**Product**
A pancake brushless servo motor with its position sensor and driver built in.

**Who needs it, and why**
Builders of light robot arms and legs want a joint that bolts on as one unit, with no play and no separate drive box.

**Performance**
- 5 N m continuous, 10 N m for 10 s; holds 5 kg on a 100 mm lever
- 60 W at the shaft at rated torque; 250 rpm unloaded; 24 V DC supply
- Static load at the output face: 1,560 N, radial or axial, either way
- No backlash, endless rotation
- Absolute angle within a turn at power-up, in steps of 0.002° or finer

**Size and mass**
- At most 155 mm across and 80 mm long
- At most 1.15 kg

**Fits the customer's parts**
- Output: eight M5 on a 40 mm circle, 50 mm pilot, 27 mm centring bore at least 25 mm deep
- Front mounting: eight M6 on an 80 mm circle, 70 mm pilot
- Rear mounting: eight M6 with 12 mm washers on an 85 mm circle, through a plate up to 6 mm thick with a 73 mm opening
- One RS485 and supply connector, reachable with either mounting

**Environment and safety**
- Dry indoor air at 25 °C, bolted to a metal link
- Cables run past the body, so only the output face may turn in the open
- Bus withstands 4 kV contact and 8 kV air discharge (IEC 61000-4-2)
- The machine supplies the fuse and stop circuit, and parks its load before power-off

**Volume and cost**
- 400 a year
- Works cost at most €350

**Maker**
A motor and drives firm with machining, sheet-metal, press, winding and electronics shops, and regular suppliers of castings, forgings, mouldings, gears, magnets and standard parts.

The designer's answer:

**What the joint has to deliver**

Five kilograms on 100 mm needs 5 × 9.81 × 0.1 = 4.9 N m, so the rated torque covers it. At 5 N m, 60 W means 115 rpm. The peak of 10 N m sets the currents, and the continuous 5 N m sets the heat.

The hardest mechanical case is 1,560 N at the output face. Pushed or pulled, it needs a bearing held both ways. Sideways, it tilts the shaft, which must not close the magnetic gap.

**Geared or direct**

A 10:1 planetary gear would cut the motor's peak torque to 1 N m, before losses. Its teeth need clearance, though, and the brief allows no backlash. A low-backlash gear set would also take much of the €350. I drive the output directly and use the permitted diameter, because torque grows with the square of the gap radius.

The stator is 117 mm across and 15.4 mm long. At 10 N m the shear stress on its surface is 10 / (2π × 0.0585² × 0.0154) = 30 kPa, in short bursts only.

**Which part turns**

With an inner rotor, the same slots and a 132.8 mm housing bore would put the stator's working face at 56.4 mm radius. An outer rotor puts it at 58.5 mm. Its slots also open outward, so the coils are wound straight onto the teeth.

The price is more inertia and a longer heat path. Ring and magnets alone give about 143 g × 6.05² cm² = 5,200 g cm². A bare outer rotor would be lighter still, but it would turn beside the cables. The rotor therefore runs inside a still housing, with 4.2 mm of air round it.

**Magnets, teeth and copper**

Forty-two poles face 36 teeth. Cogging then repeats 252 times a turn, in small steps. N48SH magnets 1.6 mm thick work across a 0.5 mm gap.

Each phase has 12 coils of 20 turns in 0.75 mm wire. I estimate 0.904 N m per ampere rms and 0.91 Ω between leads.

- Rated: 5 / 0.904 = 5.53 A rms, and 3 × 5.53² × 0.455 = 42 W cold, or 58 W at 118 °C.
- Peak: 11.1 A rms, or 15.6 A at the crest. Starting at 118 °C, the winding makes about 243 W, of which 58 W still flows out. In ten seconds the other 1,850 J warm 133 g of copper by about 36 K, to 154 °C.
- Speed: at 250 rpm the line voltage crest is 0.904 / 3 × 26.2 × √6 = 19.3 V, under the supply's 24 V.

The core is 0.35 mm DC01 with a phosphate film. The field alternates at no more than 88 Hz, so eddy loss at 1.5 T is about 1 W. Silicon steel would lose less, but DC01 serves the cost aim. A sheet has about 1.4 m of cut edge. By laser that is over 60 m a motor, so a progressive die makes the 17,600 sheets a year.

**Two bearings, far apart**

Two 61810 bearings side by side would have centres 7 mm apart, and the side load would put 1,560 × 18 / 7 = 4,000 N on the front one. I keep one 61810 in front and place a 61805 34 mm behind it. The loads fall to 2,060 N and 500 N, against static ratings of 6.8 and 2.6 kN.

The front bearing is clamped on both rings. A push goes through the hub's collar, the bearing and a retainer with eight M2.5 screws, 195 N each. A pull goes through four M4 bell screws, 390 N each. The rear bearing floats on a wave spring of about 70 N, so the hub can grow with heat.

**The turning parts**

The hub is 7075-T6, because customers will remake its M5 joints and the harder alloy wears less. An aluminium bell carries a steel ring with the magnets glued inside. At 2 kN a screw and a friction of 0.15, the four M4 hold 4 × 2,000 × 0.15 × 0.02 = 24 N m, and a dowel keys the joint as well.

**A housing from bar**

A die-casting mould for the base, at perhaps €30,000, would add €75 to each of the first year's motors. I turn and mill the base, both covers and the bell from 6061-T6.

The base joins wall, floor, stator seat and bearing tube in one piece, so with rear mounting the winding's heat crosses no screwed joint inside the motor. The front cover is milled down to a 1.5 mm web between eight ribs. The retainer is laser-cut sheet.

**Driver, sensor and wiring**

The driver sits behind the base. Washers on the 85 mm circle come in to 36.5 mm from the axis, so its cover is 72 mm across. A 5 mm collar lifts the 1.6 mm board, which puts the bus socket 6.6 mm behind the mounting face and clear of a 6 mm plate.

An 18-bit chip reads a magnet on the hub's axis across 1.8 mm. Six transistors pass their heat through a soft pad to a land in the cover. Three 6.5 A supply pins carry 19.5 A, above the 16 A peak. A clamp array guards the bus lines.

The three phase leads and two thermistor leads pass through a 15 × 6 mm slot with a split grommet. None of them moves. If the supply stops taking braking energy, the driver shorts the winding at 34 V.

**Assembly and service**

1. Stack, coat and wind the stator. Bond it on its seat, with its plugs through the slot, then fit grommet and wave spring.
2. Bond the encoder magnet's holder into the hub. Put the front bearing, cover and retainer on the hub, then the bell with its magnets, then the rear bearing.
3. Lower this rotor into the base. The rear bearing enters its tube 21 mm before the end of travel, and the magnets reach the teeth at 15.4 mm. The ring has 0.3 mm at the base's mouth, less than the magnetic gap, so the magnets cannot snap onto the teeth as they enter.
4. Fit the rim screws, board, plugs and driver cover.

The board comes out again after four cover screws, three plugs (bus, phases and thermistor) and four board screws.

**Check against the brief**

- **Torque, 5 and 10 N m; 5 kg at 100 mm:** to be tested, and the sums point to a miss. On a metal link I reckon with 1 K/W from housing to air and 0.61 K/W from winding to housing. At 5 N m the winding then settles at 25 + 58 × 1.61 = 118 °C, and a peak from there takes it to 154 °C. Its insulation bears 155 °C, which leaves almost nothing in hand. But magnets at 83 °C lose about 7 % of their field, which these sums leave out. The same torque then makes some 15 % more heat at any given winding temperature, so the winding settles at 140 °C or more, and the peak passes 155 °C. All this is for a turning motor. At standstill one phase can carry the crest of 7.8 A and make 44 W when hot. With 3 × 0.61 = 1.83 K/W to a housing at 88 °C, it would settle at 88 + 44 × 1.83 = 169 °C if its neighbours took none of its heat. A standing 10 N m would bring it from 118 to 155 °C in about 5 s. Whether the motor can hold 5 kg for good at every angle, and 10 N m for 10 s at standstill, is therefore to be tested first. Before release the winding needs potting to the base or more copper; either adds mass. The thermistor sees only one phase, so the driver reckons the others from their currents and cuts the current when any phase reaches 155 °C. The load would then drop, so at 140 °C the driver warns the machine over the bus to park it. The housing reaches about 83 °C and can burn a hand, so the base is laser-marked with a hot-surface sign. How warm the board gets is to be measured.
- **60 W:** to be tested. Back-EMF and resistance take about 17 of 24 V at 115 rpm, before inductance.
- **250 rpm:** to be tested, with 4.7 V in hand. A supply that sags below about 20 V lowers it.
- **1,560 N:** to be tested. The bearings suffice, though axially the front one takes 1,700 N, and a pull with the spring's 70 N makes 1,630 N, a margin of 4 %. With rear mounting, the side load bends the base's 2 mm floor outside the stator seat. As a strip held at the seat, it takes 1,560 × 52 / (π × 66 × 50) = 7.8 N/mm on a 17 mm lever, or 6 × 7.8 × 17 / 2² = 199 MPa, against a yield of about 275 MPa; at the wall the floor thins to 1.4 mm, where the stress is still to be worked out. Front mounting leaves the floor only the rear bearing's 500 N. How far the magnetic gap closes is to be calculated before release, and measured too.
- **No backlash, endless rotation:** met in rotation; there are no gears, stops or moving cables. A push above about 70 N can shift the hub by the front bearing's axial clearance. The builders want no play, so before release the front needs a bearing preloaded both ways, such as a crossed-roller one. A stronger spring would use up the 4 % margin on a pull.
- **Angle steps:** met, 360 / 2¹⁸ = 0.0014°. The magnet's field turns once per revolution, so the angle is absolute at power-up. Accuracy depends on calibration.
- **Size:** met, 138 mm across and 68 mm long.
- **Mass:** not shown yet, at an estimated 1.13 kg. With an 18.9 mm stack the motor would weigh 1,258 g, 108 g too much. The stack therefore has ten sheets fewer, magnets, rotor ring, base and hub are 3.5 mm shorter to suit, and the base's two grooved bands are 8 mm wide, not 12. That saves 49 g of sheets, 22 g of copper, 13 g of magnets, 17 g of ring, 24 g of base and 2 g of hub and slot coating: 127 g, which leaves 1,131 g. The price is 23 % more current for the same torque. Leads, glue, the board's small parts and the winding's potting or added copper must fit in the last 19 g, so their weights have to be added up, and a finished motor is still to be weighed.
- **Interfaces:** met, except that the connector's reach with rear mounting is to be tested: its plug must pass between two washers 20.5 mm apart. The socket is 20.9 mm wide, so the plug's width must be checked; if it is too wide, the connector must change. The centring bore is 29 mm deep. A mounting plate thicker than 6 mm must go on the front.
- **Only the output turns in the open:** met.
- **Discharge:** to be tested. The clamp lets the pulse briefly exceed the transceiver's steady limits.
- **Environment:** met for dry indoor air; there is no ingress rating.
- **€350:** not costed; parts, hours and the progressive die's share must be summed before release. Bar stock, plain steel sheets, coils wound in place and standard bearings serve it.

There is no brake, so an unpowered joint drops its load unless the machine has parked it.

design.py (build123d, millimetres) builds the pieces and their assembly, and ends with product, the parts list, where each made piece names the folder of its shop programs. Its other words: bodies: what moves as one, the first standing still; joins: how the copies of a body hold; joints: a tree, each at 0 in the pose drawn; flexible: thin and springy; cables: drawn only; order: each copy with the way it comes from, and how far; show: about six seconds of the product at work; stands: false if it is held, hung or bolted down; mounted: what a wall, door or bench holds; part_of: the larger machine; in_place: wound, tied or threaded where it sits; yearly: how many are made in a year; spec: the ratings, loads, sizes and flows of such a product; drives: what moves each axis; tools: tool points with their payload. Part 1 of 2:

FILE: design.py
"""Pancake brushless servo motor, size 12025: 24 V, 5 N m, direct drive, with encoder and driver.

The black housing stands still. The hollow hub is the output; it carries an outer rotor of 42 poles round a stator of 36 teeth.
Heights (Z_...) run along the motor's axis from the rear mounting face to the front. Contours are lists of (radius, height).
"""
from math import cos, radians, sin, tan

from build123d import *


LEAD_IN, EDGE = 0.5, 0.3  # chamfers at seats, and at small edges
SLIP, GLUE, K5 = 0.04, 0.1, 0.01  # on the shaft's diameter: pilots, bonded seats, the rear bearing's seat
PITCH = {2: 0.4, 2.5: 0.45, 4: 0.7, 5: 0.8, 6: 1}
SCREW, SCREW_L, SCREW_CLEAR = 2.5, 8, 2.9
SCREW_THREAD, SCREW_DRILL = 6.1, 6.8  # depths of its blind holes
DOWEL, DOWEL_L, DOWEL_PROUD, DOWEL_ROOM = 2, 6, 2, 0.5  # ISO 2338 m6: one clocks the front cover, one keys the bell
DOWEL_SEAT, DOWEL_HOLE, DOWEL_CORE, DOWEL_DRILL = DOWEL_L - DOWEL_PROUD, DOWEL + GLUE, 1.85, 5.5

# Body
BODY_D, PLATE_D, FACE_D, BEVEL_H, PLATE_H = 138, 135, 120, 2.5, 6
Z_FRONT, Z_FLANGE, Z_FLOOR = 45.5, 52, 23
Z_COVER = Z_FRONT - PLATE_H
MOUNT, MOUNT_N, MOUNT_PCD, MOUNT_MOUTH, MOUNT_BOSS_D = 6, 8, 80, 6.2, 10.5  # front mounting: 8 x M6 on PCD 80
REAR_PCD, REAR_ANGLE, REAR_THREAD, REAR_DRILL = 85, 22.5, 8, 9.5  # rear: 8 x M6, where heads and washers clear the driver cover
RIM_N, RIM_PCD, RIM_ANGLE, RIM_POCKET_W, RIM_SEAT = 12, 130, 15, 5, 3
POCKET_R = 4.5  # corners of the milled pockets

# Bearings: bore, outside, width. Their wide clearances take up the growth of the warm aluminium hub.
FRONT_BORE, FRONT_OD, BEARING_W, SEAL_T = 50, 65, 7, 0.5  # 61810 on js5, clamped on both rings: it bears 1700 N of thrust either way
REAR_BORE, REAR_OD = 25, 37  # 61805 on k5; its outer ring floats on the wave spring
FLOOR_T, SPRING_GAP, Z_FRONT_BEARING, NIP = 2, 1.5, 37.5, 0.04  # the front bearing stands proud of both its seats by the nip
Z_REAR_BEARING, Z_SHOULDER = FLOOR_T + SPRING_GAP, Z_FRONT_BEARING + BEARING_W - NIP
SPRING_OD, SPRING_ID, SPRING_T, SPRING_WAVES, SPRING_SQUEEZE = 36.4, 31, 0.4, 4, 0.2  # about 70 N
RETAINER_D, RETAINER_BORE, RETAINER_T, RETAINER_PCD, RETAINER_EAR, RETAINER_ANGLE = 70, 61, 2.66, 71, 8, 22.5  # a screw between each two mounting holes

# Stator: 240 turns a phase give 0.904 N m for each ampere rms, and 0.91 ohm between leads at 20 C; 250 rpm unloaded takes 19.3 of the 24 V.
# 5 N m takes 5.5 A rms and 42 W cold. Held for good in air of 25 C, the winding settles at 118 C on a link (1 K/W) while turning. At standstill one phase could pass 155 C, and with no mount to cool it the whole winding would pass 155 C, where the driver cuts the current.
# 10 N m takes 11.1 A rms, 15.6 A at the crest, and 19 V with the winding at 154 C
TEETH, STATOR_D, STATOR_BORE, SHEET_T, SHEETS, Z_STACK = 36, 117, 97, 0.35, 44, 9
TOOTH_W, SLOT_ROOT, SLOT_TOP, SLOT_NECK, SLOT_MOUTH, SLOT_R = 3.8, 50.4, 57.4, 57.8, 3.6, 0.5
TOOTH_ANGLE, STACK_H = 360 / TEETH, SHEETS * SHEET_T
KEY_W, KEY_H, KEY_ANGLE = 9, 1.5, 180  # the keyway also takes the leads
EPOXY_T, EPOXY_BORE = 0.2, 99.8
COIL_R, COIL_L, COIL_T, WIRE_D, JUMPER_R = 53.9, 6, 2.2, 0.8, 49.9  # 20 turns of 0.75 wire in three nested layers fill 45 % of a slot
COIL_H = STACK_H + 2 * (EPOXY_T + COIL_T)
Z_COIL = Z_STACK + STACK_H / 2
NTC_SIZE, NTC_TOOTH = (2, 3, 1.2), 1  # teeth count from the key

# Rotor
POLES, AIR_GAP, POLE_W, POLE_T, POLE_H, YOKE_T, YOKE_H = 42, 0.5, 7.2, 1.6, 15.5, 1.6, 18
YOKE_BORE = STATOR_D + 2 * (AIR_GAP + POLE_T)
YOKE_D = YOKE_BORE + 2 * YOKE_T
Z_WEB, WEB_T, WEB_D, BELL_BORE, FINGER_H, FINGER_GAP = 31, 2, 116, 118.4, 1.5, 7.4
Z_BELL = Z_STACK + POLE_H - FINGER_H
BELL_H, BELL_SPIGOT, BELL_TOP = Z_WEB - Z_BELL, Z_STACK + YOKE_H - Z_BELL, Z_FRONT_BEARING - Z_BELL
BELL_PILOT, BELL_RECESS_D, BELL_PLATE_T = 31, 49, 3
BELL_SCREW, BELL_SCREW_L, BELL_SCREW_N, BELL_CLEAR, BELL_THREAD, BELL_DRILL = 4, 10, 4, 4.5, 8.2, 9.5
BELL_SCREW_ANGLE, BELL_DOWEL_ANGLE = 22.5, 67.5  # on the flange's circle, between its holes
WINDOW_N, WINDOW_D, WINDOW_PCD = 8, 28, 85

# Hub: output face 8 x M5 on PCD 40, pilot 50
FLANGE, FLANGE_N, FLANGE_PCD, FLANGE_MOUTH, BORE_D, BORE_CHAMFER = 5, 8, 40, 6, 27, 1
RILLS, RILL_FIRST, RILL_PITCH, RILL_W, RILL_DEPTH = 25, 3, 1, 0.5, 0.15  # fine grooves in the bore
FLANGE_THREAD, FLANGE_DRILL = 8, 10
HUB_COLLAR_D, HUB_COLLAR_H, HUB_TUBE_D, HUB_SHOULDER_D, HUB_SHOULDER_H = 53, 1.8, 30, 28, 6
HUB_NECK_BORE, HUB_REAR_BORE, HUB_REAR_L = 25, 21, 9
HUB_L = Z_FLANGE - Z_REAR_BEARING
CARRIER_H = 3
STEM_D, STEM_RECESS_D, STEM_RECESS_H = 10.5, 7.5, 1
STEM_SHANK_D, SENSOR_MAGNET_D, SENSOR_MAGNET_H, Z_STEM = 12, 8, 2.5, -2  # 1.8 above the encoder chip
STEM_L = Z_FLOOR - Z_STEM

# Front cover
STEP_D, STEP_H, STEP_CHAMFER, LIP_BORE = 70, 3, 1, 50.6
MOUTH_D, SPIGOT_H, LIP_T = 125, Z_COVER - Z_FRONT_BEARING, 1.5
COVER_WEB, COVER_POCKET_D, COVER_BOSS_D, RIB_W, RIB_R = 1.5, 122, 75.5, 3, 3

# Base: the housing's wall and rear plate in one piece
WALL_CHAMFER = (BODY_D - PLATE_D) / 2
BAND_W, WAIST_D, GROOVES, GROOVE_W, GROOVE_DEPTH = 8, 135.6, 5, 0.6, 0.5
BANDS = (PLATE_H + WALL_CHAMFER, Z_COVER - WALL_CHAMFER - BAND_W)
GROOVE_AT = [band + BAND_W * k / (GROOVES + 1) for band in BANDS for k in range(1, GROOVES + 1)]
WALL_BORE, SCALLOP_D, LUG_D, LUG_R, Z_LUGS, DOWEL_ANGLE = 132.8, 132.4, 6, 5.7, 31.8, 90  # lugs for the rim screws and the dowel
# The tube takes the rear bearing, and the lugs the rotor ring, before the magnets reach the teeth: the rotor is led in on both
TUBE_D, TUBE_BORE, SEAT_BORE, SHOULDER_D, Z_SEAT, Z_BOSS = 40, 30, 93, 99.4, 24.5, 11.5
CHANNEL_D, Z_LEDGE = 123, 3.5
COLLAR_D, COLLAR_BORE, COLLAR_H = 68, 57, 5  # it lifts the bus plug clear of a 6 mm mounting plate
PASSAGE_R, PASSAGE_L, PASSAGE_W = 29, 15, 6  # wide enough for both plugs to pass
GROMMET_LIP, GROMMET_WALL, GROMMET_SLIT, LEAD_D, LEAD_PITCH, NTC_LEAD_D = 1.2, 1.5, 0.3, 1.4, 2.5, 0.6

# Driver cover and board: x toward the bus socket, z away from the base
CAP_D, CAP_H, CAP_T, CAP_CHAMFER = 72, 16, 1.5, 1.5
CAP_N, CAP_PCD, CAP_ANGLE, CAP_SINK_D, CAP_SINK_H, CAP_SCREW_L = 4, 62, 45, 5, 2.7, 14
CAP_ROOM_D, CAP_ROOM_H, CAP_POST_D, CAP_POST_R = 67.6, CAP_H - CAP_T, 7.6, 3
SWITCH_AT, SWITCH_WINDOW, SWITCH_WINDOW_R = (-9, 0), 7.5, 1.3
PORT_W, PORT_H = 22, 14  # opening for the Molex Nano-Fit plug and its latch
BOARD_D, BOARD_T, BOARD_CORNER_R, BOARD_NOTCH_D, LEAD_NOTCH_W, LEAD_NOTCH_R = 66.6, 1.6, 2, 8.4, 19, 27.5
BOARD_SCREW, BOARD_SCREW_L, BOARD_HOLE, BOARD_PCD, BOARD_ANGLES = 2, 6, 2.2, 61, (32, 148, 212, 328)
BUS_AT, PHASE_AT, NTC_AT = (23.2, 0), (4.8, -14), (-9.5, -25.5)  # sockets
PHASE_PITCH, PHASE_HOLE, PHASE_REACH, PHASE_WIRE_H, PHASE_STROKE = 3.5, 1.9, 21, 2.6, 6  # Amass MR30; the reach is from the pins to the plug's back
BUS_PEG_D, BUS_PEG_L, BUS_PEG_ROOM, BUS_PEGS = 1.7, 2.6, (2.5, 1.5), ((7.18, -8.75), (7.18, 8.75))  # the pegs reach into the collar
BUS_HOOD = (5.2, 6, 2.9)
BUS_TVS_AT = (23, 13)  # the bus pair's TVS array, between its socket and the board screw
NTC_PITCH, NTC_REACH, NTC_WIRE_H = 1, 4.6, 1.5  # JST SH
BRIDGE_Y, LOW_X, HIGH_X, FET_SIZE = (-10, 0, 10), 13.9, 19.4, (3.3, 3.3, 1)  # three half bridges
PAD_SIZE, PAD_R, PAD_X, PAD_SQUEEZE = (9, 24, 3), 2, (LOW_X + HIGH_X) / 2, 0.7
LAND_Z = COLLAR_H + BOARD_T + FET_SIZE[2] + PAD_SIZE[2] - PAD_SQUEEZE  # the cover's cooling land
ENCODER_SIZE = (5, 4.4, 1.2)  # TSSOP-16
SWITCH_SIZE, SWITCH_WAYS, SWITCH_PITCH, SWITCH_SLOT, SWITCH_SLIDE = (5.4, 6.7, 2.3), 4, 1.27, (2.4, 0.8, 0.5), (1, 0.7, 0.8)

# Sockets: width, height, pins to back, pins to mouth, depth, ways, pitch
BUS_SOCKET = (20.94, 4, -1.92, 10.38, 6.5, 8, 2.5)  # Molex Nano-Fit 105313: A, B, 3 x ground, 3 x 24 V
PHASE_SOCKET = (11.5, 2 * PHASE_WIRE_H, -4.2, 13.2, PHASE_STROKE, 3, PHASE_PITCH)  # Amass MR30PW-M
NTC_SOCKET = (4, 2 * NTC_WIRE_H, 1.7, 2.6, 3, 2, NTC_PITCH)  # JST SM02B-SRSS-TB

HOUSING_TURN, OUTPUT_TURN = -4, 12
ON_FACE = (Align.CENTER, Align.CENTER, Align.MIN)


def polar(radius, angle):
    return radius * cos(radians(angle)), radius * sin(radians(angle))


def spigot(d, start, end, chamfer=LEAD_IN):
    """An outside diameter with its lead-in at start."""
    return [(d / 2 - chamfer, start), (d / 2, start + (chamfer if end > start else -chamfer)), (d / 2, end)]


def bore(d, start, end, chamfer=LEAD_IN):
    """An inside diameter with its lead-in at start."""
    return [(d / 2 + chamfer, start), *spigot(d, start, end, chamfer)[1:]]


def plain(d, start, end):
    return [(d / 2, start), (d / 2, end)]


# Turned contours, each from the end at which it is open
WAIST_RAMP = (BODY_D - WAIST_D) / 2
BASE_WAIST = plain(WAIST_D, BANDS[1] - WAIST_RAMP, BANDS[0] + BAND_W + WAIST_RAMP)
BASE_FRONT = [*spigot(BODY_D, Z_COVER, BANDS[1], WALL_CHAMFER), *BASE_WAIST, *plain(BODY_D, BANDS[0] + BAND_W, BANDS[0])]
BASE_REAR = [*spigot(COLLAR_D - SLIP, -COLLAR_H, 0), (FACE_D / 2, 0), *plain(PLATE_D, BEVEL_H, PLATE_H), (BODY_D / 2, BANDS[0])]
BASE_FRONT_BORE = [*bore(MOUTH_D, Z_COVER, Z_SEAT), *bore(REAR_OD + SLIP / 2, Z_SEAT, FLOOR_T), *plain(TUBE_BORE, FLOOR_T, LEAD_IN)]  # 37 H7
BASE_REAR_BORE = [*plain(COLLAR_BORE, -COLLAR_H, 0), (TUBE_BORE / 2 + LEAD_IN, 0), (TUBE_BORE / 2, LEAD_IN)]
STATOR_SEAT = [*spigot(STATOR_BORE - GLUE, Z_SEAT, Z_STACK), *plain(SHOULDER_D, Z_STACK, FLOOR_T)]

COVER_TOP, COVER_SHOULDER = PLATE_H + STEP_H, Z_SHOULDER - Z_COVER
COVER_FRONT = [*spigot(STEP_D, COVER_TOP, PLATE_H, STEP_CHAMFER), (FACE_D / 2, PLATE_H), (PLATE_D / 2, PLATE_H - BEVEL_H)]
COVER_REAR = [*spigot(MOUTH_D - SLIP, -SPIGOT_H, 0, EDGE), *plain(PLATE_D, 0, PLATE_H - BEVEL_H)]
COVER_BORE = [*bore(FRONT_OD + SLIP / 2, -SPIGOT_H, COVER_SHOULDER), *plain(RETAINER_BORE, COVER_SHOULDER, COVER_TOP - LIP_T),  # 65 H7
              *plain(LIP_BORE, COVER_TOP - LIP_T, COVER_TOP)]

HUB_SEAT, HUB_COLLAR, HUB_FLOOR = (z - Z_REAR_BEARING for z in (Z_FRONT_BEARING, Z_SHOULDER, Z_FLOOR))
HUB_PILOT, HUB_NECK = HUB_SEAT - BELL_PLATE_T - LEAD_IN, BEARING_W + HUB_SHOULDER_H
HUB_FRONT = [*spigot(FRONT_BORE - SLIP / 2, HUB_L, HUB_COLLAR + HUB_COLLAR_H, EDGE), (HUB_COLLAR_D / 2, HUB_COLLAR + HUB_COLLAR_H)]  # pilot 50 h7
HUB_REAR = [*spigot(REAR_BORE + K5, 0, BEARING_W), *plain(HUB_SHOULDER_D, BEARING_W, HUB_NECK), *plain(HUB_TUBE_D, HUB_NECK + 1, HUB_PILOT),
            *plain(BELL_PILOT - SLIP, HUB_PILOT + LEAD_IN, HUB_SEAT), *spigot(FRONT_BORE, HUB_SEAT, HUB_COLLAR),
            *plain(HUB_COLLAR_D, HUB_COLLAR, HUB_COLLAR + HUB_COLLAR_H)]
HUB_FRONT_BORE = [*bore(BORE_D, HUB_L, HUB_FLOOR - CARRIER_H, BORE_CHAMFER), *plain(HUB_NECK_BORE, HUB_FLOOR - CARRIER_H, HUB_REAR_L), (HUB_REAR_BORE / 2, HUB_REAR_L)]
RILL_AT = [HUB_L - RILL_FIRST - RILL_PITCH * k for k in range(RILLS)]

BELL_FRONT = [*spigot(HUB_COLLAR_D, BELL_TOP, BELL_H, EDGE), (WEB_D / 2, BELL_H), (YOKE_D / 2, BELL_SPIGOT + LEAD_IN)]
BELL_REAR = [*spigot(YOKE_BORE - SLIP, 0, BELL_SPIGOT, EDGE), *plain(YOKE_D, BELL_SPIGOT, BELL_SPIGOT + LEAD_IN)]
BELL_INSIDE = [*plain(BELL_BORE, 0, BELL_H - WEB_T - (BELL_BORE - WEB_D) / 2), (WEB_D / 2, BELL_H - WEB_T),
               *bore(BELL_RECESS_D, BELL_H - WEB_T, BELL_TOP - BELL_PLATE_T, EDGE), *plain(BELL_PILOT, BELL_TOP - BELL_PLATE_T, BELL_TOP - LEAD_IN)]
BELL_MOUTH = bore(BELL_PILOT, BELL_TOP, BELL_TOP - LEAD_IN)

CAP_OUTSIDE = spigot(CAP_D, CAP_H, 0, CAP_CHAMFER)
CAP_BORE = bore(COLLAR_D, 0, COLLAR_H)

STEM_FRONT = [*spigot(STEM_D - SLIP, STEM_L, STEM_L - CARRIER_H, EDGE), (STEM_SHANK_D / 2, STEM_L - CARRIER_H)]
STEM_REAR = spigot(STEM_SHANK_D, 0, STEM_L - CARRIER_H, EDGE)


def half_section(front, rear, rear_bore, front_bore=()):
    """The face that the four contours of a turned piece enclose."""
    points = dict.fromkeys((round(r, 4), round(z, 4)) for r, z in (*rear, *front[::-1], *front_bore, *rear_bore[::-1]))
    with BuildSketch(Plane.XZ) as section:
        Polygon(*points, align=None)
    return section.sketch


def sleeve(outside, inside, height):
    """The four contours of a plain ring with broken edges."""
    return (spigot(outside, height, height - EDGE, EDGE), spigot(outside, 0, height - EDGE, EDGE),
            bore(inside, 0, height - EDGE, EDGE), bore(inside, height, height - EDGE, EDGE))


def blind_hole(d, depth, core, drilled, mouth):
    """A tapped or reamed hole below z = 0, with its chamfer and the drill's point."""
    with BuildPart() as hole:
        with BuildSketch(Plane.XZ):
            Polygon((0, 0), *bore(d, 0, -depth, (mouth - d) / 2), *plain(core, -depth, -drilled), (0, -drilled - core / 2 * tan(radians(20))), align=None)
        revolve(axis=Axis.Z)
    return hole.part


def tapped_hole(d, thread, drilled, mouth=None):
    return blind_hole(d, thread, d - PITCH[d], drilled, mouth or d + EDGE)


def dowel_hole():
    """Reamed H7."""
    return blind_hole(DOWEL, DOWEL_SEAT + DOWEL_ROOM, DOWEL_CORE, DOWEL_DRILL, DOWEL + EDGE)


def spaced(count, first=0):
    """The angles of evenly spaced holes."""
    return [first + 360 * k / count for k in range(count)]


def retainer_outline():
    """A disc with round ears that blend into it."""
    with BuildSketch() as outline:
        Circle(RETAINER_D / 2)
        with PolarLocations(RETAINER_PCD / 2, MOUNT_N, RETAINER_ANGLE):
            Circle(RETAINER_EAR / 2)
        fillet([v for v in outline.vertices() if abs(Vector(v).length - RETAINER_D / 2) < 0.01 and abs(v.Y) > 0.01], POCKET_R)
    return outline.sketch


def rib_pocket():
    """The pocket between two ribs of the front cover, on +x."""
    apex = RIB_W / 2 / sin(radians(RETAINER_ANGLE))
    spread = (COVER_POCKET_D - apex) * tan(radians(RETAINER_ANGLE))
    with BuildSketch() as pocket:
        Polygon((apex, 0), (COVER_POCKET_D, -spread), (COVER_POCKET_D, spread), align=None)
        with Locations(Rot(0, 0, 180)):
            Circle(COVER_POCKET_D / 2, mode=Mode.INTERSECT)
            Circle(COVER_BOSS_D / 2, mode=Mode.SUBTRACT)
        with PolarLocations(MOUNT_PCD / 2, MOUNT_N, RETAINER_ANGLE):
            Circle(MOUNT_BOSS_D / 2, mode=Mode.SUBTRACT)
        fillet(pocket.vertices(), RIB_R)
    return pocket.sketch


def room_round_posts(d, pcd, angles, post_d, corner):
    """A round room with screw posts that blend into its wall."""
    with BuildSketch() as room:
        Circle(d / 2)
        with Locations(*[polar(pcd / 2, angle) for angle in angles]):
            Circle(post_d / 2, mode=Mode.SUBTRACT)
        fillet([v for v in room.vertices() if abs(v.Y) > 1], corner)
    return room.sketch


def cap_room():
    return room_round_posts(CAP_ROOM_D, CAP_PCD, spaced(CAP_N, CAP_ANGLE), CAP_POST_D, CAP_POST_R)


def lug_room():
    return room_round_posts(SCALLOP_D, RIM_PCD, [*spaced(RIM_N, RIM_ANGLE), DOWEL_ANGLE], LUG_D, LUG_R)


def boss_room():
    return room_round_posts(SEAT_BORE, REAR_PCD, spaced(MOUNT_N, REAR_ANGLE), MOUNT_BOSS_D, POCKET_R)


def slot_corners(coat=0):
    """One winding slot on +x between parallel-sided teeth: (x, y, corner radius)."""
    half = radians(TOOTH_ANGLE / 2)
    flank = [(x, x * tan(half) - (TOOTH_W / 2 + coat) / cos(half), SLOT_R - coat) for x in (SLOT_ROOT + coat, SLOT_TOP - coat)]
    side = [*flank, (SLOT_NECK - coat, SLOT_MOUTH / 2 - coat, 0), (STATOR_D / 2 + 1, SLOT_MOUTH / 2 - coat, 0)]
    return [*((x, -y, r) for x, y, r in side), *side[::-1]]


def slotted(outside, inside, coat=0):
    """A ring with the 36 winding slots."""
    with BuildSketch() as slot:
        Polygon(*[corner[:2] for corner in slot_corners(coat)], align=None)
        fillet([v for v in slot.vertices() if abs(v.Y) > SLOT_MOUTH], SLOT_R - coat)
    with BuildSketch() as ring:
        Circle(outside / 2)
        Circle(inside / 2, mode=Mode.SUBTRACT)
        with PolarLocations(0, TEETH, TOOTH_ANGLE / 2):
            add(slot.sketch, mode=Mode.SUBTRACT)
    return ring.sketch


def make_base():
    """The housing: a cup with two bands of cooling grooves, the stator's seat and the rear bearing's tube inside, and the driver's collar behind."""
    section, lugs, bosses = half_section(BASE_FRONT, BASE_REAR, BASE_REAR_BORE, BASE_FRONT_BORE), lug_room(), boss_room()
    rim_hole, mounting_hole, pin_hole = tapped_hole(SCREW, SCREW_THREAD, SCREW_DRILL), tapped_hole(MOUNT, REAR_THREAD, REAR_DRILL, MOUNT_MOUTH), dowel_hole()
    with BuildPart() as base:
        revolve(section, Axis.Z)
        with BuildSketch(Plane.XZ):  # cooling grooves
            with Locations(*[(BODY_D / 2, z) for z in GROOVE_AT]):
                Rectangle(2 * GROOVE_DEPTH, GROOVE_W)
        revolve(axis=Axis.Z, mode=Mode.SUBTRACT)
        with BuildSketch(Plane.XZ):  # room for stator and rotor, over a channel for the coil ends and leads
            Polygon(*STATOR_SEAT, *plain(CHANNEL_D, FLOOR_T, Z_LEDGE), *plain(WALL_BORE, Z_LEDGE, Z_LUGS), (STATOR_BORE / 2, Z_LUGS), align=None)
        revolve(axis=Axis.Z, mode=Mode.SUBTRACT)
        with BuildSketch(Plane.XY.offset(Z_LUGS)):  # scallops between the lugs
            add(lugs)
        extrude(amount=Z_COVER - Z_LUGS, mode=Mode.SUBTRACT)
        with BuildSketch(Plane.XY.offset(Z_BOSS)):  # room between tube and seat
            Circle(SEAT_BORE / 2)
            Circle(TUBE_D / 2, mode=Mode.SUBTRACT)
        extrude(amount=Z_SEAT - Z_BOSS, mode=Mode.SUBTRACT)
        with BuildSketch(Plane.XY.offset(FLOOR_T)):  # and round the mounting bosses
            add(bosses)
            Circle(TUBE_D / 2, mode=Mode.SUBTRACT)
        extrude(amount=Z_BOSS - FLOOR_T, mode=Mode.SUBTRACT)
        with BuildSketch(Plane.XY.offset(FLOOR_T)):  # keyway
            with PolarLocations(STATOR_BORE / 2, 1, KEY_ANGLE):
                Rectangle(KEY_W, KEY_W)
        extrude(amount=Z_SEAT, mode=Mode.SUBTRACT)
        with BuildSketch():  # gap in the collar for the grommet
            with PolarLocations(COLLAR_D / 2, 1, KEY_ANGLE):
                Rectangle(LEAD_NOTCH_W, LEAD_NOTCH_W)
        extrude(amount=-COLLAR_H, mode=Mode.SUBTRACT)
        with BuildSketch():  # lead passage
            with PolarLocations(PASSAGE_R, 1, KEY_ANGLE):
                SlotOverall(PASSAGE_L, PASSAGE_W, rotation=90)
        extrude(amount=FLOOR_T, mode=Mode.SUBTRACT)
        with Locations((0, 0, Z_COVER)):
            with PolarLocations(RIM_PCD / 2, RIM_N, RIM_ANGLE):
                add(rim_hole, mode=Mode.SUBTRACT)
            with Locations(polar(RIM_PCD / 2, DOWEL_ANGLE)):
                add(pin_hole, mode=Mode.SUBTRACT)
        with Locations(Rot(180, 0, 0)), PolarLocations(REAR_PCD / 2, MOUNT_N, REAR_ANGLE):
            add(mounting_hole, mode=Mode.SUBTRACT)
        with PolarLocations(CAP_PCD / 2, CAP_N, CAP_ANGLE):
            Hole(SCREW / 2)
        with Locations(*[polar(BOARD_PCD / 2, a) for a in BOARD_ANGLES]):
            Hole(BOARD_SCREW / 2)
        with BuildSketch(Plane.XY.offset(-COLLAR_H)):  # room for the bus socket's pegs
            with Locations(BUS_AT), Locations(*BUS_PEGS):
                Circle(BUS_PEG_ROOM[0] / 2)
        extrude(amount=BUS_PEG_ROOM[1], mode=Mode.SUBTRACT)
    return base.part


def make_front_cover():
    """Bevelled end shield, ribbed inside. Its raised step holds the front bearing."""
    section, pocket, hole = half_section(COVER_FRONT, COVER_REAR, COVER_BORE), rib_pocket(), tapped_hole(SCREW, SCREW_THREAD, SCREW_DRILL)
    with BuildPart() as cover:
        revolve(section, Axis.Z)
        with BuildSketch(Plane.XY.offset(PLATE_H - COVER_WEB)):  # pockets between the ribs
            with PolarLocations(0, MOUNT_N, RETAINER_ANGLE):
                add(pocket)
        extrude(amount=-COVER_TOP, mode=Mode.SUBTRACT)
        with BuildSketch(Plane.XY.offset(RIM_SEAT)):  # open pockets for the screw heads
            with PolarLocations(RIM_PCD / 2, RIM_N, RIM_ANGLE):
                SlotCenterPoint((RIM_POCKET_W, 0), (0, 0), RIM_POCKET_W)
        extrude(amount=PLATE_H, mode=Mode.SUBTRACT)
        with PolarLocations(RIM_PCD / 2, RIM_N, RIM_ANGLE):
            Hole(SCREW_CLEAR / 2)
        with Locations((0, 0, PLATE_H)), PolarLocations(MOUNT_PCD / 2, MOUNT_N):
            CounterSinkHole(MOUNT / 2, MOUNT_MOUTH / 2, counter_sink_angle=90)
        with Locations(Pos(0, 0, -SPIGOT_H) * Rot(180, 0, 0)), PolarLocations(RETAINER_PCD / 2, MOUNT_N, RETAINER_ANGLE):
            add(hole, mode=Mode.SUBTRACT)
        with Locations(polar(RIM_PCD / 2, DOWEL_ANGLE)):
            Hole(DOWEL_HOLE / 2, DOWEL_PROUD + DOWEL_ROOM)
    return cover.part


def make_hub():
    """Hollow output shaft with the flange. The bell's screws draw the front bearing against its collar."""
    section = half_section(HUB_FRONT, HUB_REAR, bore(HUB_REAR_BORE, 0, HUB_REAR_L, EDGE), HUB_FRONT_BORE)
    flange_hole, bell_hole, pin_hole = tapped_hole(FLANGE, FLANGE_THREAD, FLANGE_DRILL, FLANGE_MOUTH), tapped_hole(BELL_SCREW, BELL_THREAD, BELL_DRILL), dowel_hole()
    with BuildPart() as hub:
        revolve(section, Axis.Z)
        with BuildSketch(Plane.XZ):  # fine grooves
            with Locations(*[(BORE_D / 2, z) for z in RILL_AT]):
                Rectangle(2 * RILL_DEPTH, RILL_W)
        revolve(axis=Axis.Z, mode=Mode.SUBTRACT)
        with Locations((0, 0, HUB_L)), PolarLocations(FLANGE_PCD / 2, FLANGE_N):
            add(flange_hole, mode=Mode.SUBTRACT)
        with Locations(Pos(0, 0, HUB_SEAT) * Rot(180, 0, 0)):
            with PolarLocations(FLANGE_PCD / 2, BELL_SCREW_N, -BELL_SCREW_ANGLE):
                add(bell_hole, mode=Mode.SUBTRACT)
            with Locations(polar(FLANGE_PCD / 2, -BELL_DOWEL_ANGLE)):
                add(pin_hole, mode=Mode.SUBTRACT)
    return hub.part


def make_rotor_bell():
    """Carries the rotor ring on the hub. The fingers on its rim space the magnets and take their torque."""
    section = half_section(BELL_FRONT, BELL_REAR, BELL_INSIDE, BELL_MOUTH)
    with BuildPart() as bell:
        revolve(section, Axis.Z)
        with BuildSketch():
            with PolarLocations(BELL_BORE / 2, POLES):
                Rectangle(FINGER_GAP, FINGER_GAP)
        extrude(amount=FINGER_H, mode=Mode.SUBTRACT)
        with PolarLocations(WINDOW_PCD / 2, WINDOW_N):
            Hole(WINDOW_D / 2)
        with PolarLocations(FLANGE_PCD / 2, BELL_SCREW_N, BELL_SCREW_ANGLE):
            Hole(BELL_CLEAR / 2)
        with Locations(polar(FLANGE_PCD / 2, BELL_DOWEL_ANGLE)):
            Hole(DOWEL_HOLE / 2)
    return bell.part


def make_rotor_ring():
    """Steel yoke behind the magnets."""
    section = half_section(*sleeve(YOKE_D, YOKE_BORE, YOKE_H))
    with BuildPart() as ring:
        revolve(section, Axis.Z)
    return ring.part


def make_lamination():
    """One stator sheet, with a key in its bore."""
    sheet = slotted(STATOR_D, STATOR_BORE)
    with BuildPart() as lamination:
        with BuildSketch():
            add(sheet)
            with PolarLocations(STATOR_BORE / 2, 1, KEY_ANGLE):
                RectangleRounded(2 * KEY_H, KEY_W - GLUE, SLOT_R)
        extrude(amount=SHEET_T)
    return lamination.part


def make_bearing_retainer():
    """Clamps the front bearing's outer ring in the cover, and takes a push on the hub."""
    outline = retainer_outline()
    with BuildPart() as retainer:
        extrude(outline, amount=RETAINER_T)
        Hole(RETAINER_BORE / 2)
        with PolarLocations(RETAINER_PCD / 2, MOUNT_N, RETAINER_ANGLE):
            Hole(SCREW_CLEAR / 2)
    return retainer.part


def make_magnet_carrier():
    """The dark floor of the hub's bore."""
    section = half_section(*sleeve(BORE_D - SLIP, STEM_D, CARRIER_H))
    with BuildPart() as carrier:
        revolve(section, Axis.Z)
    return carrier.part


def make_magnet_stem():
    """Holds the encoder magnet over the chip."""
    section = half_section(STEM_FRONT, STEM_REAR, [(0, 0)], [(0, STEM_L)])
    with BuildPart() as stem:
        revolve(section, Axis.Z)
        Hole((SENSOR_MAGNET_D + GLUE) / 2, SENSOR_MAGNET_H)
        with Locations((0, 0, STEM_L)):
            Hole(STEM_RECESS_D / 2, STEM_RECESS_H)
    return stem.part


def make_driver_cover():
    """Round cap over the board, with the switch window, the socket's opening and a land that cools the transistors."""
    section, room = half_section(CAP_OUTSIDE, [], [*CAP_BORE, (0, COLLAR_H)], [(0, CAP_H)]), cap_room()
    with BuildPart() as cap:
        revolve(section, Axis.Z)
        with BuildSketch():  # opening for the bus socket
            with Locations((CAP_D / 2, 0)):
                Rectangle(PORT_W, PORT_W)
        extrude(amount=PORT_H, mode=Mode.SUBTRACT)
        with BuildSketch(Plane.XY.offset(COLLAR_H)):
            add(room)
        extrude(amount=CAP_ROOM_H - COLLAR_H, mode=Mode.SUBTRACT)
        with BuildSketch(Plane.XY.offset(LAND_Z)):  # cooling land
            with Locations((PAD_X, 0)):
                RectangleRounded(*PAD_SIZE[:2], PAD_R)
        extrude(amount=CAP_ROOM_H - LAND_Z)
        with BuildSketch():
            with Locations(SWITCH_AT):
                RectangleRounded(SWITCH_WINDOW, SWITCH_WINDOW, SWITCH_WINDOW_R)
        extrude(amount=CAP_H, mode=Mode.SUBTRACT)
        with Locations((0, 0, CAP_H)), PolarLocations(CAP_PCD / 2, CAP_N, CAP_ANGLE):
            CounterBoreHole(SCREW_CLEAR / 2, CAP_SINK_D / 2, CAP_SINK_H)
    return cap.part


def make_driver_board():
    """The bare board, notched for the cover's posts and the leads."""
    with BuildPart() as board:
        with BuildSketch() as outline:
            Circle(BOARD_D / 2)
            with PolarLocations(CAP_PCD / 2, CAP_N, CAP_ANGLE):
                Circle(BOARD_NOTCH_D / 2, mode=Mode.SUBTRACT)
            fillet([v for v in outline.vertices() if abs(v.Y) > 1], BOARD_CORNER_R)
            with Locations((-LEAD_NOTCH_R, 0)):
                RectangleRounded(LEAD_NOTCH_W, LEAD_NOTCH_W, BOARD_CORNER_R, align=(Align.MAX, Align.CENTER), mode=Mode.SUBTRACT)
        extrude(amount=BOARD_T)
        with Locations(*[polar(BOARD_PCD / 2, a) for a in BOARD_ANGLES]):
            Hole(BOARD_HOLE / 2)
        with Locations(BUS_AT), Locations(*BUS_PEGS):
            Hole(BUS_PEG_D / 2)
        with Locations(PHASE_AT), GridLocations(0, PHASE_PITCH, 1, 3):
            Hole(PHASE_HOLE / 2)
    return board.part


def make_thermal_pad():
    """Gap filler between the six transistors and the driver cover."""
    with BuildPart() as pad:
        with BuildSketch():
            RectangleRounded(*PAD_SIZE[:2], PAD_R)
        extrude(amount=PAD_SIZE[2])
    return pad.part


# Bought parts
def make_lead_grommet():
    """Its lips hold it in the base's passage, and its slit lets it go round the finished leads."""
    with BuildPart() as grommet:
        with BuildSketch():
            SlotOverall(PASSAGE_L, PASSAGE_W, rotation=90)
        extrude(amount=FLOOR_T)
        with BuildSketch(Plane.XY.offset(-GROMMET_LIP), Plane.XY.offset(FLOOR_T)):
            SlotOverall(PASSAGE_L + 2 * GROMMET_LIP, PASSAGE_W + 2 * GROMMET_LIP, rotation=90)
        extrude(amount=GROMMET_LIP)
        with BuildSketch():
            SlotOverall(PASSAGE_L - 2 * GROMMET_WALL, PASSAGE_W - 2 * GROMMET_WALL, rotation=90)
            Rectangle(PASSAGE_W, GROMMET_SLIT, align=(Align.MIN, Align.CENTER))
        extrude(amount=FLOOR_T + GROMMET_LIP, both=True, mode=Mode.SUBTRACT)
    return grommet.part


def make_dowel():
    """ISO 2338."""
    with BuildPart() as dowel:
        Cylinder(DOWEL / 2, DOWEL_L, align=ON_FACE)
        chamfer(dowel.edges().filter_by(GeomType.CIRCLE), DOWEL / 10)
    return dowel.part


def make_cap_screw(d, length):
    """ISO 4762."""
    head, key = {2: (3.8, 1.5), 2.5: (4.5, 2), 4: (7, 3)}[d]
    section = half_section(spigot(head, d, 0, d / 10), spigot(d, -length, 0, EDGE), [(0, -length)], [(0, d)])
    with BuildPart() as screw:
        revolve(section, Axis.Z)
        with BuildSketch(Plane.XY.offset(d)):
            RegularPolygon(key / 2, 6, major_radius=False)
        extrude(amount=-0.55 * d, mode=Mode.SUBTRACT)
    return screw.part


def make_inner_ring(inside, outside):
    """A bearing's inner ring with its raceway."""
    ball = (outside - inside) / 4
    section = half_section(*sleeve(inside + 1.25 * ball, inside, BEARING_W))
    with BuildPart() as ring:
        revolve(section, Axis.Z)
        with Locations((0, 0, BEARING_W / 2)):
            Torus((inside + outside) / 4, ball / 2 + SLIP, mode=Mode.SUBTRACT)
    return ring.part


def make_outer_ring(inside, outside):
    """A bearing's outer ring with both seals and the room that its row of balls sweeps."""
    ball = (outside - inside) / 4
    section = half_section(*sleeve(outside, outside - 1.25 * ball, BEARING_W))
    with BuildPart() as ring:
        revolve(section, Axis.Z)
        with Locations((0, 0, BEARING_W / 2)):
            Torus((inside + outside) / 4, ball / 2)
        with BuildSketch(Plane.XY.offset(SEAL_T), Plane.XY.offset(BEARING_W - 2 * SEAL_T)):
            Circle((outside - ball) / 2)
            Circle((inside + 1.25 * ball) / 2 + SLIP, mode=Mode.SUBTRACT)
        extrude(amount=SEAL_T)
    return ring.part


def make_wave_spring():
    """Single turn with a gap at a flank, drawn higher than its room by the squeeze."""
    rise, steps = (SPRING_GAP + SPRING_SQUEEZE - SPRING_T) / 2, 16 * SPRING_WAVES
    with BuildPart() as spring:
        for k in range(steps):
            angle = 360 * k / steps
            with BuildSketch(Plane.XZ.rotated((0, 0, angle))):
                with Locations(((SPRING_OD + SPRING_ID) / 4, SPRING_T / 2 + rise * (1 + sin(radians(SPRING_WAVES * angle))))):
                    Rectangle((SPRING_OD - SPRING_ID) / 2, SPRING_T)
        loft()
    return spring.part


def make_pole_magnet():
    """An arc segment, drawn about the centre of its arcs."""
    with BuildPart() as magnet:
        with BuildSketch():
            with Locations(Rot(0, 0, 180)):
                Circle((YOKE_BORE - SLIP) / 2)
                Circle(YOKE_BORE / 2 - POLE_T, mode=Mode.SUBTRACT)
            Rectangle(YOKE_D, POLE_W, align=(Align.MIN, Align.CENTER), mode=Mode.INTERSECT)
        extrude(amount=POLE_H)
    return magnet.part


def make_slot_insulation():
    """Epoxy coat on the slots and ends of the stack; bore and tooth faces stay bare."""
    coated, bare = slotted(2 * SLOT_NECK + 1, EPOXY_BORE, EPOXY_T), slotted(STATOR_D, STATOR_BORE)
    with BuildPart() as coat:
        with BuildSketch(Plane.XY.offset(-EPOXY_T)):
            add(coated)
        extrude(amount=STACK_H + 2 * EPOXY_T)
        extrude(bare, amount=STACK_H, mode=Mode.SUBTRACT)
    return coat.part


def make_coil():
    """The turns round one tooth, which lies along x."""
    with BuildPart() as coil:
        with BuildSketch(Plane.YZ):
            RectangleRounded(TOOTH_W + 2 * (EPOXY_T + COIL_T), COIL_H, COIL_T)
            Rectangle(TOOTH_W + 2 * EPOXY_T, STACK_H + 2 * EPOXY_T, mode=Mode.SUBTRACT)
        extrude(amount=COIL_L / 2, both=True)
        chamfer(coil.faces().filter_by(Axis.X).edges(), EDGE)
    return coil.part


def make_encoder_magnet():
    """A disc, magnetised across its diameter."""
    with BuildPart() as magnet:
        Cylinder(SENSOR_MAGNET_D / 2, SENSOR_MAGNET_H, align=ON_FACE)
        chamfer(magnet.edges().filter_by(GeomType.CIRCLE), EDGE)
    return magnet.part


def make_package(size):
    """The moulded body of a chip or thermistor."""
    with BuildPart() as package:
        Box(*size, align=ON_FACE)
        chamfer(package.edges().group_by(Axis.Z)[-1], 0.1)
    return package.part


def plug_nose(height, ways, pitch, grip=0):
    """The section that a plug and its socket share, with a key over the first contact. A plug's contacts are narrower than the pins by their grip."""
    with BuildSketch() as nose:
        with Locations((0, height / 2)):
            Rectangle(ways * pitch, 0.75 * height)
            with Locations((pitch * (ways - 1) / 2, 0)):
                Rectangle(pitch / 2, height / 2, align=(Align.CENTER, Align.MIN))
            with GridLocations(pitch, 0, ways, 1):
                Rectangle(pitch / 4 - grip, pitch / 4 - grip, mode=Mode.SUBTRACT)
    return nose.sketch


def make_socket(width, height, back, mouth, depth, ways, pitch):
    """Side-entry header on the board, open toward -y."""
    nose = plug_nose(height, ways, pitch)
    with BuildPart() as socket:
        with Locations((0, (back - mouth) / 2)):
            Box(width, back + mouth, height, align=ON_FACE)
        with BuildSketch(Plane.XZ.offset(mouth)):
            add(nose)
        extrude(amount=-depth, mode=Mode.SUBTRACT)
    return socket.part


def make_plug(width, height, back, mouth, depth, ways, pitch, reach):
    """The keyed plug for that socket, in its place."""
    nose = plug_nose(height, ways, pitch, SLIP)
    with BuildPart() as plug:
        with Locations((0, -(mouth + reach) / 2, height / 2)):
            Box(ways * pitch + 1, reach - mouth, 0.9 * height)
        with BuildSketch(Plane.XZ.offset(mouth)):
            add(nose)
        extrude(amount=-depth)
    return plug.part


def make_header(width, height, back, mouth, depth, ways, pitch):
    """That socket with the bent pins that stand behind it."""
    body, pin = make_socket(width, height, back, mouth, depth, ways, pitch), pitch / 4
    with BuildPart() as header:
        add(body)
        with GridLocations(pitch, 0, ways, 1):
            Box(pin, pin, (height + pin) / 2, align=ON_FACE)
            with Locations((0, back / 2, height / 2)):
                Box(pin, -back, pin)
    return header.part


def make_bus_socket():
    """With two pegs and the hood for the plug's latch."""
    body, (_, height, _, mouth, _, _, pitch) = make_header(*BUS_SOCKET), BUS_SOCKET
    wall = pitch / 4
    with BuildPart() as socket:
        add(body)
        with Locations(*[(across, -ahead, -BUS_PEG_L) for ahead, across in BUS_PEGS]):
            Cylinder((BUS_PEG_D - GLUE) / 2, BUS_PEG_L, align=ON_FACE)
        with Locations((0, BUS_HOOD[1] / 2 - mouth, height)):
            Box(*BUS_HOOD, align=ON_FACE)
            Box(BUS_HOOD[0] - 2 * wall, BUS_HOOD[1], BUS_HOOD[2] - wall, align=ON_FACE, mode=Mode.SUBTRACT)
    return socket.part


def make_address_switch():
    """Four slides: three address bits and the bus termination."""
    with BuildPart() as switch:
        Box(*SWITCH_SIZE, align=ON_FACE)
        with Locations((0, 0, SWITCH_SIZE[2] - SWITCH_SLOT[2])), GridLocations(0, SWITCH_PITCH, 1, SWITCH_WAYS):
            Box(*SWITCH_SLOT, align=ON_FACE, mode=Mode.SUBTRACT)
            with Locations(((SWITCH_SLOT[0] - SWITCH_SLIDE[0]) / 2, 0)):
                Box(*SWITCH_SLIDE, align=ON_FACE)
    return switch.part


MOTOR = Pos(0, Z_FRONT / 2, BODY_D / 2) * Rot(90, 0, 0) * Rot(0, 0, HOUSING_TURN)
ROTOR = MOTOR * Rot(0, 0, OUTPUT_TURN)
CAP = MOTOR * Rot(180, 0, 0)
BOARD = CAP * Pos(0, 0, COLLAR_H)
ON_BOARD = BOARD * Pos(0, 0, BOARD_T)
FRONT, REAR = [0, -1, 0], [0, 1, 0]


def circle_of(frame, pcd, count, z, angle=0):
    return [frame * Rot(0, 0, angle + 360 * k / count) * Pos(pcd / 2, 0, z) for k in range(count)]


def point(x, y, z):
    return [round(v, 3) for v in (MOTOR * Pos(x, y, z)).position]


def way(x, y, z):
    return [round(v, 4) for v in ((MOTOR * Pos(x, y, z)).position - MOTOR.position).normalized()]


def copies(name, count):
    return [f"{name}-{k + 1}" for k in range(count)]


def cable(d, finish, *stations):
    return {"d": d, "finish": finish, "through": [["stator", point(*at), way(*heading)] for at, heading in stations]}


# Each phase takes six pairs of neighbouring teeth in series (AabBCcaABbcC, three times): its lead goes to the first, and the last to the star point.
PHASE_TEETH = [[2 * (phase - 1) + 6 * pair + k for pair in range(6) for k in (0, 1)] for phase in range(3)]
Z_COIL_REAR, Z_BOARD_TOP = Z_COIL - COIL_H / 2, -COLLAR_H - BOARD_T
LEAD_BEND, NTC_BEND, Z_LEADS, LEAD_H, NTC_LEAD_H, NTC_LEAD_Y = 4.5, 3, 3.2, 4, 6.5, -4.8  # bends, and heights in the channel and over the board


def tooth_angle(tooth):
    return KEY_ANGLE + TOOTH_ANGLE * tooth


def over_board(x, y, height):
    return x, -y, Z_BOARD_TOP - height


def through_grommet(y, height):
    """Down from that height over the board, through the notch and the grommet, and outward over the base's floor."""
    return [*[((-PASSAGE_R, y, z), (0, 0, 1)) for z in (Z_BOARD_TOP - height + LEAD_BEND, FLOOR_T + GROMMET_LIP)],
            ((-PASSAGE_R - LEAD_BEND, y, FLOOR_T + GROMMET_LIP + LEAD_BEND), (-1, 0, 0))]


def phase_lead(phase):
    """From the plug in a free bow over the board, then through grommet and keyway to the phase's first coil."""
    side, angle = phase - 1, tooth_angle(PHASE_TEETH[phase][0])
    y, slant = -side * LEAD_PITCH, 120 + 10 * side
    reach = polar(LEAD_BEND, slant)
    along_channel = [((*polar(COIL_R + 1, KEY_ANGLE + side * TOOTH_ANGLE), Z_LEADS), (*polar(1, angle + 80 * side), 0))] if side else []
    return cable(LEAD_D, "black plastic",
                 (over_board(PHASE_AT[0] - PHASE_REACH, PHASE_AT[1] + side * PHASE_PITCH, PHASE_WIRE_H), (-1, 0, 0)),
                 (over_board(-PASSAGE_R - reach[0], -y - reach[1], LEAD_H), (*polar(1, -slant), 0)),
                 *through_grommet(y, LEAD_H),
                 ((-SEAT_BORE / 2, y, Z_LEADS), (-1, 0, 0)),
                 *along_channel,
                 ((*polar(COIL_R, angle), Z_COIL_REAR), (*polar(1, angle + 90 * side), 1)))


def thermistor_lead(side):
    """From its plug over the phase leads, then through grommet and keyway to the thermistor; side is -1 or 1."""
    apart, y, z, angle = side * NTC_PITCH / 2, NTC_LEAD_Y + side * NTC_PITCH / 2, Z_COIL_REAR - NTC_SIZE[2] / 2, tooth_angle(NTC_TOOTH)
    return cable(NTC_LEAD_D, "dark grey plastic",
                 (over_board(NTC_AT[0] - NTC_REACH, NTC_AT[1] - apart, NTC_WIRE_H), (-1, 0, 0)),
                 (over_board(NTC_AT[0] - NTC_REACH - NTC_BEND - apart, NTC_AT[1] + 2 * NTC_BEND, NTC_LEAD_H), (0, -1, 0)),
                 (over_board(-PASSAGE_R + LEAD_BEND, -y - LEAD_BEND, NTC_LEAD_H), (-1, -1, 0)),
                 *through_grommet(y, NTC_LEAD_H),
                 ((-SEAT_BORE / 2, y + LEAD_PITCH, z), (-1, 0, 0)),
                 ((*polar(COIL_R + apart, angle - 1.5), z), (*polar(1, angle + 90), 0)))


def jumper(first, last, phase):
    """Winding wire from coil to coil on the front of the yoke, a level for each phase."""
    start, end, z = tooth_angle(first), tooth_angle(last), Z_STACK + STACK_H + EPOXY_T + WIRE_D * (phase + 0.5)
    return cable(WIRE_D, "copper",
                 ((*polar(COIL_R - COIL_L / 2, start), z), (*polar(1, start + 115), 0)),
                 *[((*polar(JUMPER_R, tooth_angle(k + 0.5)), z), (*polar(1, tooth_angle(k + 0.5) + 90), 0)) for k in range(first, last)],
                 ((*polar(COIL_R - COIL_L / 2, end), z), (*polar(1, end + 65), 0)))


def star_link(first, last):
    """Winding wire behind the coils, from the last coil of one phase to that of the next."""
    start, middle, end = (tooth_angle(tooth) for tooth in (first, (first + last) / 2, last))
    return cable(WIRE_D, "copper", *[((*polar(COIL_R, angle), Z_COIL_REAR - (0 if rise else WIRE_D)), (*polar(4, angle + 90), rise))
                                     for angle, rise in ((start, -1), (middle, 0), (end, 1))])

if __name__ == "__main__":
    lamination, coil, pole_magnet, transistor, dowel = make_lamination(), make_coil(), make_pole_magnet(), make_package(FET_SIZE), make_dowel()
    screw, cap_screw, board_screw = make_cap_screw(SCREW, SCREW_L), make_cap_screw(SCREW, CAP_SCREW_L), make_cap_screw(BOARD_SCREW, BOARD_SCREW_L)
    bell_screw, turned_over = make_cap_screw(BELL_SCREW, BELL_SCREW_L), Rot(180, 0, 0)
    assembly = Compound(children=[
        MOTOR * make_base(),  # Base-1
        MOTOR * Pos(*polar(RIM_PCD / 2, DOWEL_ANGLE), Z_COVER - DOWEL_SEAT) * dowel,  # Dowel-1
        MOTOR * Pos(0, 0, Z_COVER) * make_front_cover(),  # Front cover-1
        *[place * screw for place in circle_of(MOTOR, RIM_PCD, RIM_N, Z_COVER + RIM_SEAT, RIM_ANGLE)],  # Rim screw
        *[MOTOR * Pos(0, 0, Z_STACK + k * SHEET_T) * lamination for k in range(SHEETS)],  # Lamination
        MOTOR * Pos(0, 0, Z_STACK) * make_slot_insulation(),  # Slot insulation-1
        *[place * coil for place in circle_of(MOTOR, 2 * COIL_R, TEETH, Z_COIL, KEY_ANGLE)],  # Coil
        MOTOR * Rot(0, 0, tooth_angle(NTC_TOOTH)) * Pos(COIL_R, 0, Z_COIL_REAR) * turned_over * make_package(NTC_SIZE),  # Thermistor-1
        MOTOR * Pos(polar(PASSAGE_R, KEY_ANGLE)) * make_lead_grommet(),  # Lead grommet-1
        MOTOR * Pos(0, 0, FLOOR_T - SPRING_SQUEEZE / 2) * make_wave_spring(),  # Wave spring-1
        MOTOR * Pos(0, 0, Z_REAR_BEARING) * make_outer_ring(REAR_BORE, REAR_OD),  # Rear bearing outer ring-1
        ROTOR * Pos(0, 0, Z_REAR_BEARING) * make_inner_ring(REAR_BORE, REAR_OD),  # Rear bearing inner ring-1
        MOTOR * Pos(0, 0, Z_FRONT_BEARING - NIP) * make_outer_ring(FRONT_BORE, FRONT_OD),  # Front bearing outer ring-1
        ROTOR * Pos(0, 0, Z_FRONT_BEARING - NIP) * make_inner_ring(FRONT_BORE, FRONT_OD),  # Front bearing inner ring-1
        MOTOR * Pos(0, 0, Z_FRONT_BEARING - RETAINER_T) * make_bearing_retainer(),  # Bearing retainer-1
        *[place * turned_over * screw for place in circle_of(MOTOR, RETAINER_PCD, MOUNT_N, Z_FRONT_BEARING - RETAINER_T, RETAINER_ANGLE)],  # Retainer screw
        ROTOR * Pos(0, 0, Z_REAR_BEARING) * make_hub(),  # Hub-1
        ROTOR * Pos(*polar(FLANGE_PCD / 2, BELL_DOWEL_ANGLE), Z_FRONT_BEARING - DOWEL_PROUD) * dowel,  # Dowel-2
        ROTOR * Pos(0, 0, Z_BELL) * make_rotor_bell(),  # Rotor bell-1
        *[place * turned_over * bell_screw for place in circle_of(ROTOR, FLANGE_PCD, BELL_SCREW_N, Z_FRONT_BEARING - BELL_PLATE_T, BELL_SCREW_ANGLE)],  # Bell screw
        ROTOR * Pos(0, 0, Z_STACK) * make_rotor_ring(),  # Rotor ring-1
        *[place * pole_magnet for place in circle_of(ROTOR, 0, POLES, Z_STACK)],  # Pole magnet
        ROTOR * Pos(0, 0, Z_FLOOR - CARRIER_H) * make_magnet_carrier(),  # Magnet carrier-1
        ROTOR * Pos(0, 0, Z_STEM) * make_magnet_stem(),  # Magnet stem-1
        ROTOR * Pos(0, 0, Z_STEM) * make_encoder_magnet(),  # Encoder magnet-1
        BOARD * make_driver_board(),  # Driver board-1
        BOARD * turned_over * make_package(ENCODER_SIZE),  # Encoder chip-1
        *[ON_BOARD * Pos(x, y) * transistor for y in BRIDGE_Y for x in (HIGH_X, LOW_X)],  # Power transistor
        ON_BOARD * Pos(*SWITCH_AT) * Rot(0, 0, 90) * make_address_switch(),  # Address switch-1
        ON_BOARD * Pos(*BUS_AT) * Rot(0, 0, 90) * make_bus_socket(),  # Bus socket-1
        ON_BOARD * Pos(*PHASE_AT) * Rot(0, 0, -90) * make_header(*PHASE_SOCKET),  # Phase socket-1
        ON_BOARD * Pos(*PHASE_AT) * Rot(0, 0, -90) * make_plug(*PHASE_SOCKET, PHASE_REACH),  # Phase plug-1
        ON_BOARD * Pos(*NTC_AT) * Rot(0, 0, -90) * make_socket(*NTC_SOCKET),  # Thermistor socket-1
        ON_BOARD * Pos(*NTC_AT) * Rot(0, 0, -90) * make_plug(*NTC_SOCKET, NTC_REACH),  # Thermistor plug-1
        *[ON_BOARD * Pos(*polar(BOARD_PCD / 2, a)) * board_screw for a in BOARD_ANGLES],  # Board screw
        ON_BOARD * Pos(PAD_X, 0, FET_SIZE[2]) * make_thermal_pad(),  # Thermal pad-1
        CAP * make_driver_cover(),  # Driver cover-1
        *[place * cap_screw for place in circle_of(CAP, CAP_PCD, CAP_N, CAP_H - CAP_SINK_H, CAP_ANGLE)],  # Cover screw
    ])

ALUMINIUM, BLACK = "aluminium 6061-T6", "#2b2b35 anodised aluminium"
SHEET_NAMES, COIL_NAMES, POLE_NAMES = copies("Lamination", SHEETS), copies("Coil", TEETH), copies("Pole magnet", POLES)
SOLDERED = ["Bus socket-1", "Phase socket-1", "Thermistor socket-1", "Address switch-1", *copies("Power transistor", 6)]


def put(names, side, travel):
    return {"put": [names] if isinstance(names, str) else names, "from": side, "travel": travel}


product = {
    "name": "Pancake brushless servo motor 12025, direct drive, with encoder and driver",
    "yearly": 400,
    "pieces": {
        "Base": {"folder": "base", "material": ALUMINIUM, "finish": BLACK},  # laser-marked with a hot-surface sign
        "Front cover": {"folder": "front_cover", "material": ALUMINIUM, "finish": BLACK},
        "Driver cover": {"folder": "driver_cover", "material": ALUMINIUM, "finish": BLACK},
        "Hub": {"folder": "hub", "material": "aluminium 7075-T6", "finish": "aluminium"},
        "Rotor bell": {"folder": "rotor_bell", "material": ALUMINIUM, "finish": "aluminium"},
        "Rotor ring": {"folder": "rotor_ring", "material": "mild steel S235", "finish": "zinc steel"},
        "Lamination": {"folder": "lamination", "material": "steel DC01", "finish": "steel"},
        "Bearing retainer": {"folder": "bearing_retainer", "material": ALUMINIUM, "finish": "aluminium"},
        "Magnet carrier": {"folder": "magnet_carrier", "material": ALUMINIUM, "finish": "#15151f anodised aluminium"},
        "Magnet stem": {"folder": "magnet_stem", "material": ALUMINIUM, "finish": "aluminium"},
        "Driver board": {"folder": "driver_board", "material": "FR4", "finish": "black"},
        "Thermal pad": {"folder": "thermal_pad", "material": "silicone", "finish": "light blue rubber"},
        # Powder and wire are bought; the maker coats and winds the stack itself
        "Slot insulation": {"bought": "epoxy resin insulating powder, class F, cured on the stack", "material": "epoxy resin", "finish": "green plastic", "grams": 5},
        "Coil": {"bought": "enamelled copper winding wire 0.75 mm, class H, 20 turns", "material": "copper", "finish": "copper", "grams": 3.7},
        "Pole magnet": {"bought": "neodymium arc magnet N48SH 15.5 x 7.2 x 1.6, nickel plated", "finish": "nickel", "grams": 1.33},  # 21 with north inside and 21 with south, in turn
        "Encoder magnet": {"bought": "MAGNET 8x2.5"},  # the kind that is magnetised across its diameter
        "Thermistor": {"bought": "NTC thermistor 10k B3435, 200 C", "finish": "black plastic", "grams": 0.02},
        "Front bearing outer ring": {"bought": "ball bearing 61810-2RS C4 50 x 65 x 7, C0 6.8 kN", "material": "steel", "finish": "steel", "grams": 35},
        "Front bearing inner ring": {"bought": "ball bearing 61810-2RS C4 50 x 65 x 7, C0 6.8 kN", "material": "steel", "finish": "steel", "grams": 17},
        "Rear bearing outer ring": {"bought": "ball bearing 61805-2RS C3 25 x 37 x 7, C0 2.6 kN", "material": "steel", "finish": "steel", "grams": 15},
        "Rear bearing inner ring": {"bought": "ball bearing 61805-2RS C3 25 x 37 x 7, C0 2.6 kN", "material": "steel", "finish": "steel", "grams": 7},
        "Wave spring": {"bought": "wave washer 31 x 36.4 x 0.4, free height 2.5, for a 37 bore", "material": "spring steel", "finish": "steel", "grams": 0.9, "flexible": True},
        "Lead grommet": {"bought": "oval split grommet for a 15 x 6 slot in a 2 mm wall", "material": "silicone", "finish": "black rubber", "grams": 0.4},
        "Dowel": {"bought": "ISO2338 2x6"},
        "Bell screw": {"bought": "ISO4762 M4x10"},
        "Rim screw": {"bought": "ISO4762 M2.5x8", "finish": "#55555c steel"},
        "Retainer screw": {"bought": "ISO4762 M2.5x8"},
        "Cover screw": {"bought": "ISO4762 M2.5x14", "finish": "blackened steel"},
        "Board screw": {"bought": "ISO4762 M2x6"},
        "Encoder chip": {"bought": "MT6825 18-bit magnetic angle encoder chip, TSSOP-16, 3.3 V", "finish": "black plastic", "grams": 0.1},
        "Power transistor": {"bought": "MOSFET CSD18543Q3A 60 V 35 A", "finish": "black plastic", "grams": 0.05},
        "Address switch": {"bought": "DIP switch DSHP04TS, 4 ways, 24 V 25 mA", "finish": "#8a5a14 plastic", "grams": 0.2},
        "Bus socket": {"bought": "Molex Nano-Fit 105313-1108 socket, 8 ways, 6.5 A each", "finish": "black plastic", "grams": 1.2},
        "Phase socket": {"bought": "Amass MR30PW-M socket, 3 ways, 15 A, 30 A peak", "finish": "yellow plastic", "grams": 1.6},
        "Phase plug": {"bought": "Amass MR30-FB plug, 3 ways, 15 A, 30 A peak", "finish": "yellow plastic", "grams": 1.6},
        "Thermistor socket": {"bought": "JST SM02B-SRSS-TB socket, 2 ways, 1 A", "finish": "white plastic", "grams": 0.1},
        "Thermistor plug": {"bought": "JST SHR-02V-S plug, 2 ways, 1 A", "finish": "white plastic", "grams": 0.1},
    },
    "bodies": {
        "stator": ["Base-1"],
        "rotor": ["Hub-1", "Rotor bell-1", "Rotor ring-1", *POLE_NAMES, "Dowel-2", *copies("Bell screw", BELL_SCREW_N),
                  "Front bearing inner ring-1", "Rear bearing inner ring-1", "Magnet carrier-1", "Magnet stem-1", "Encoder magnet-1"],
    },
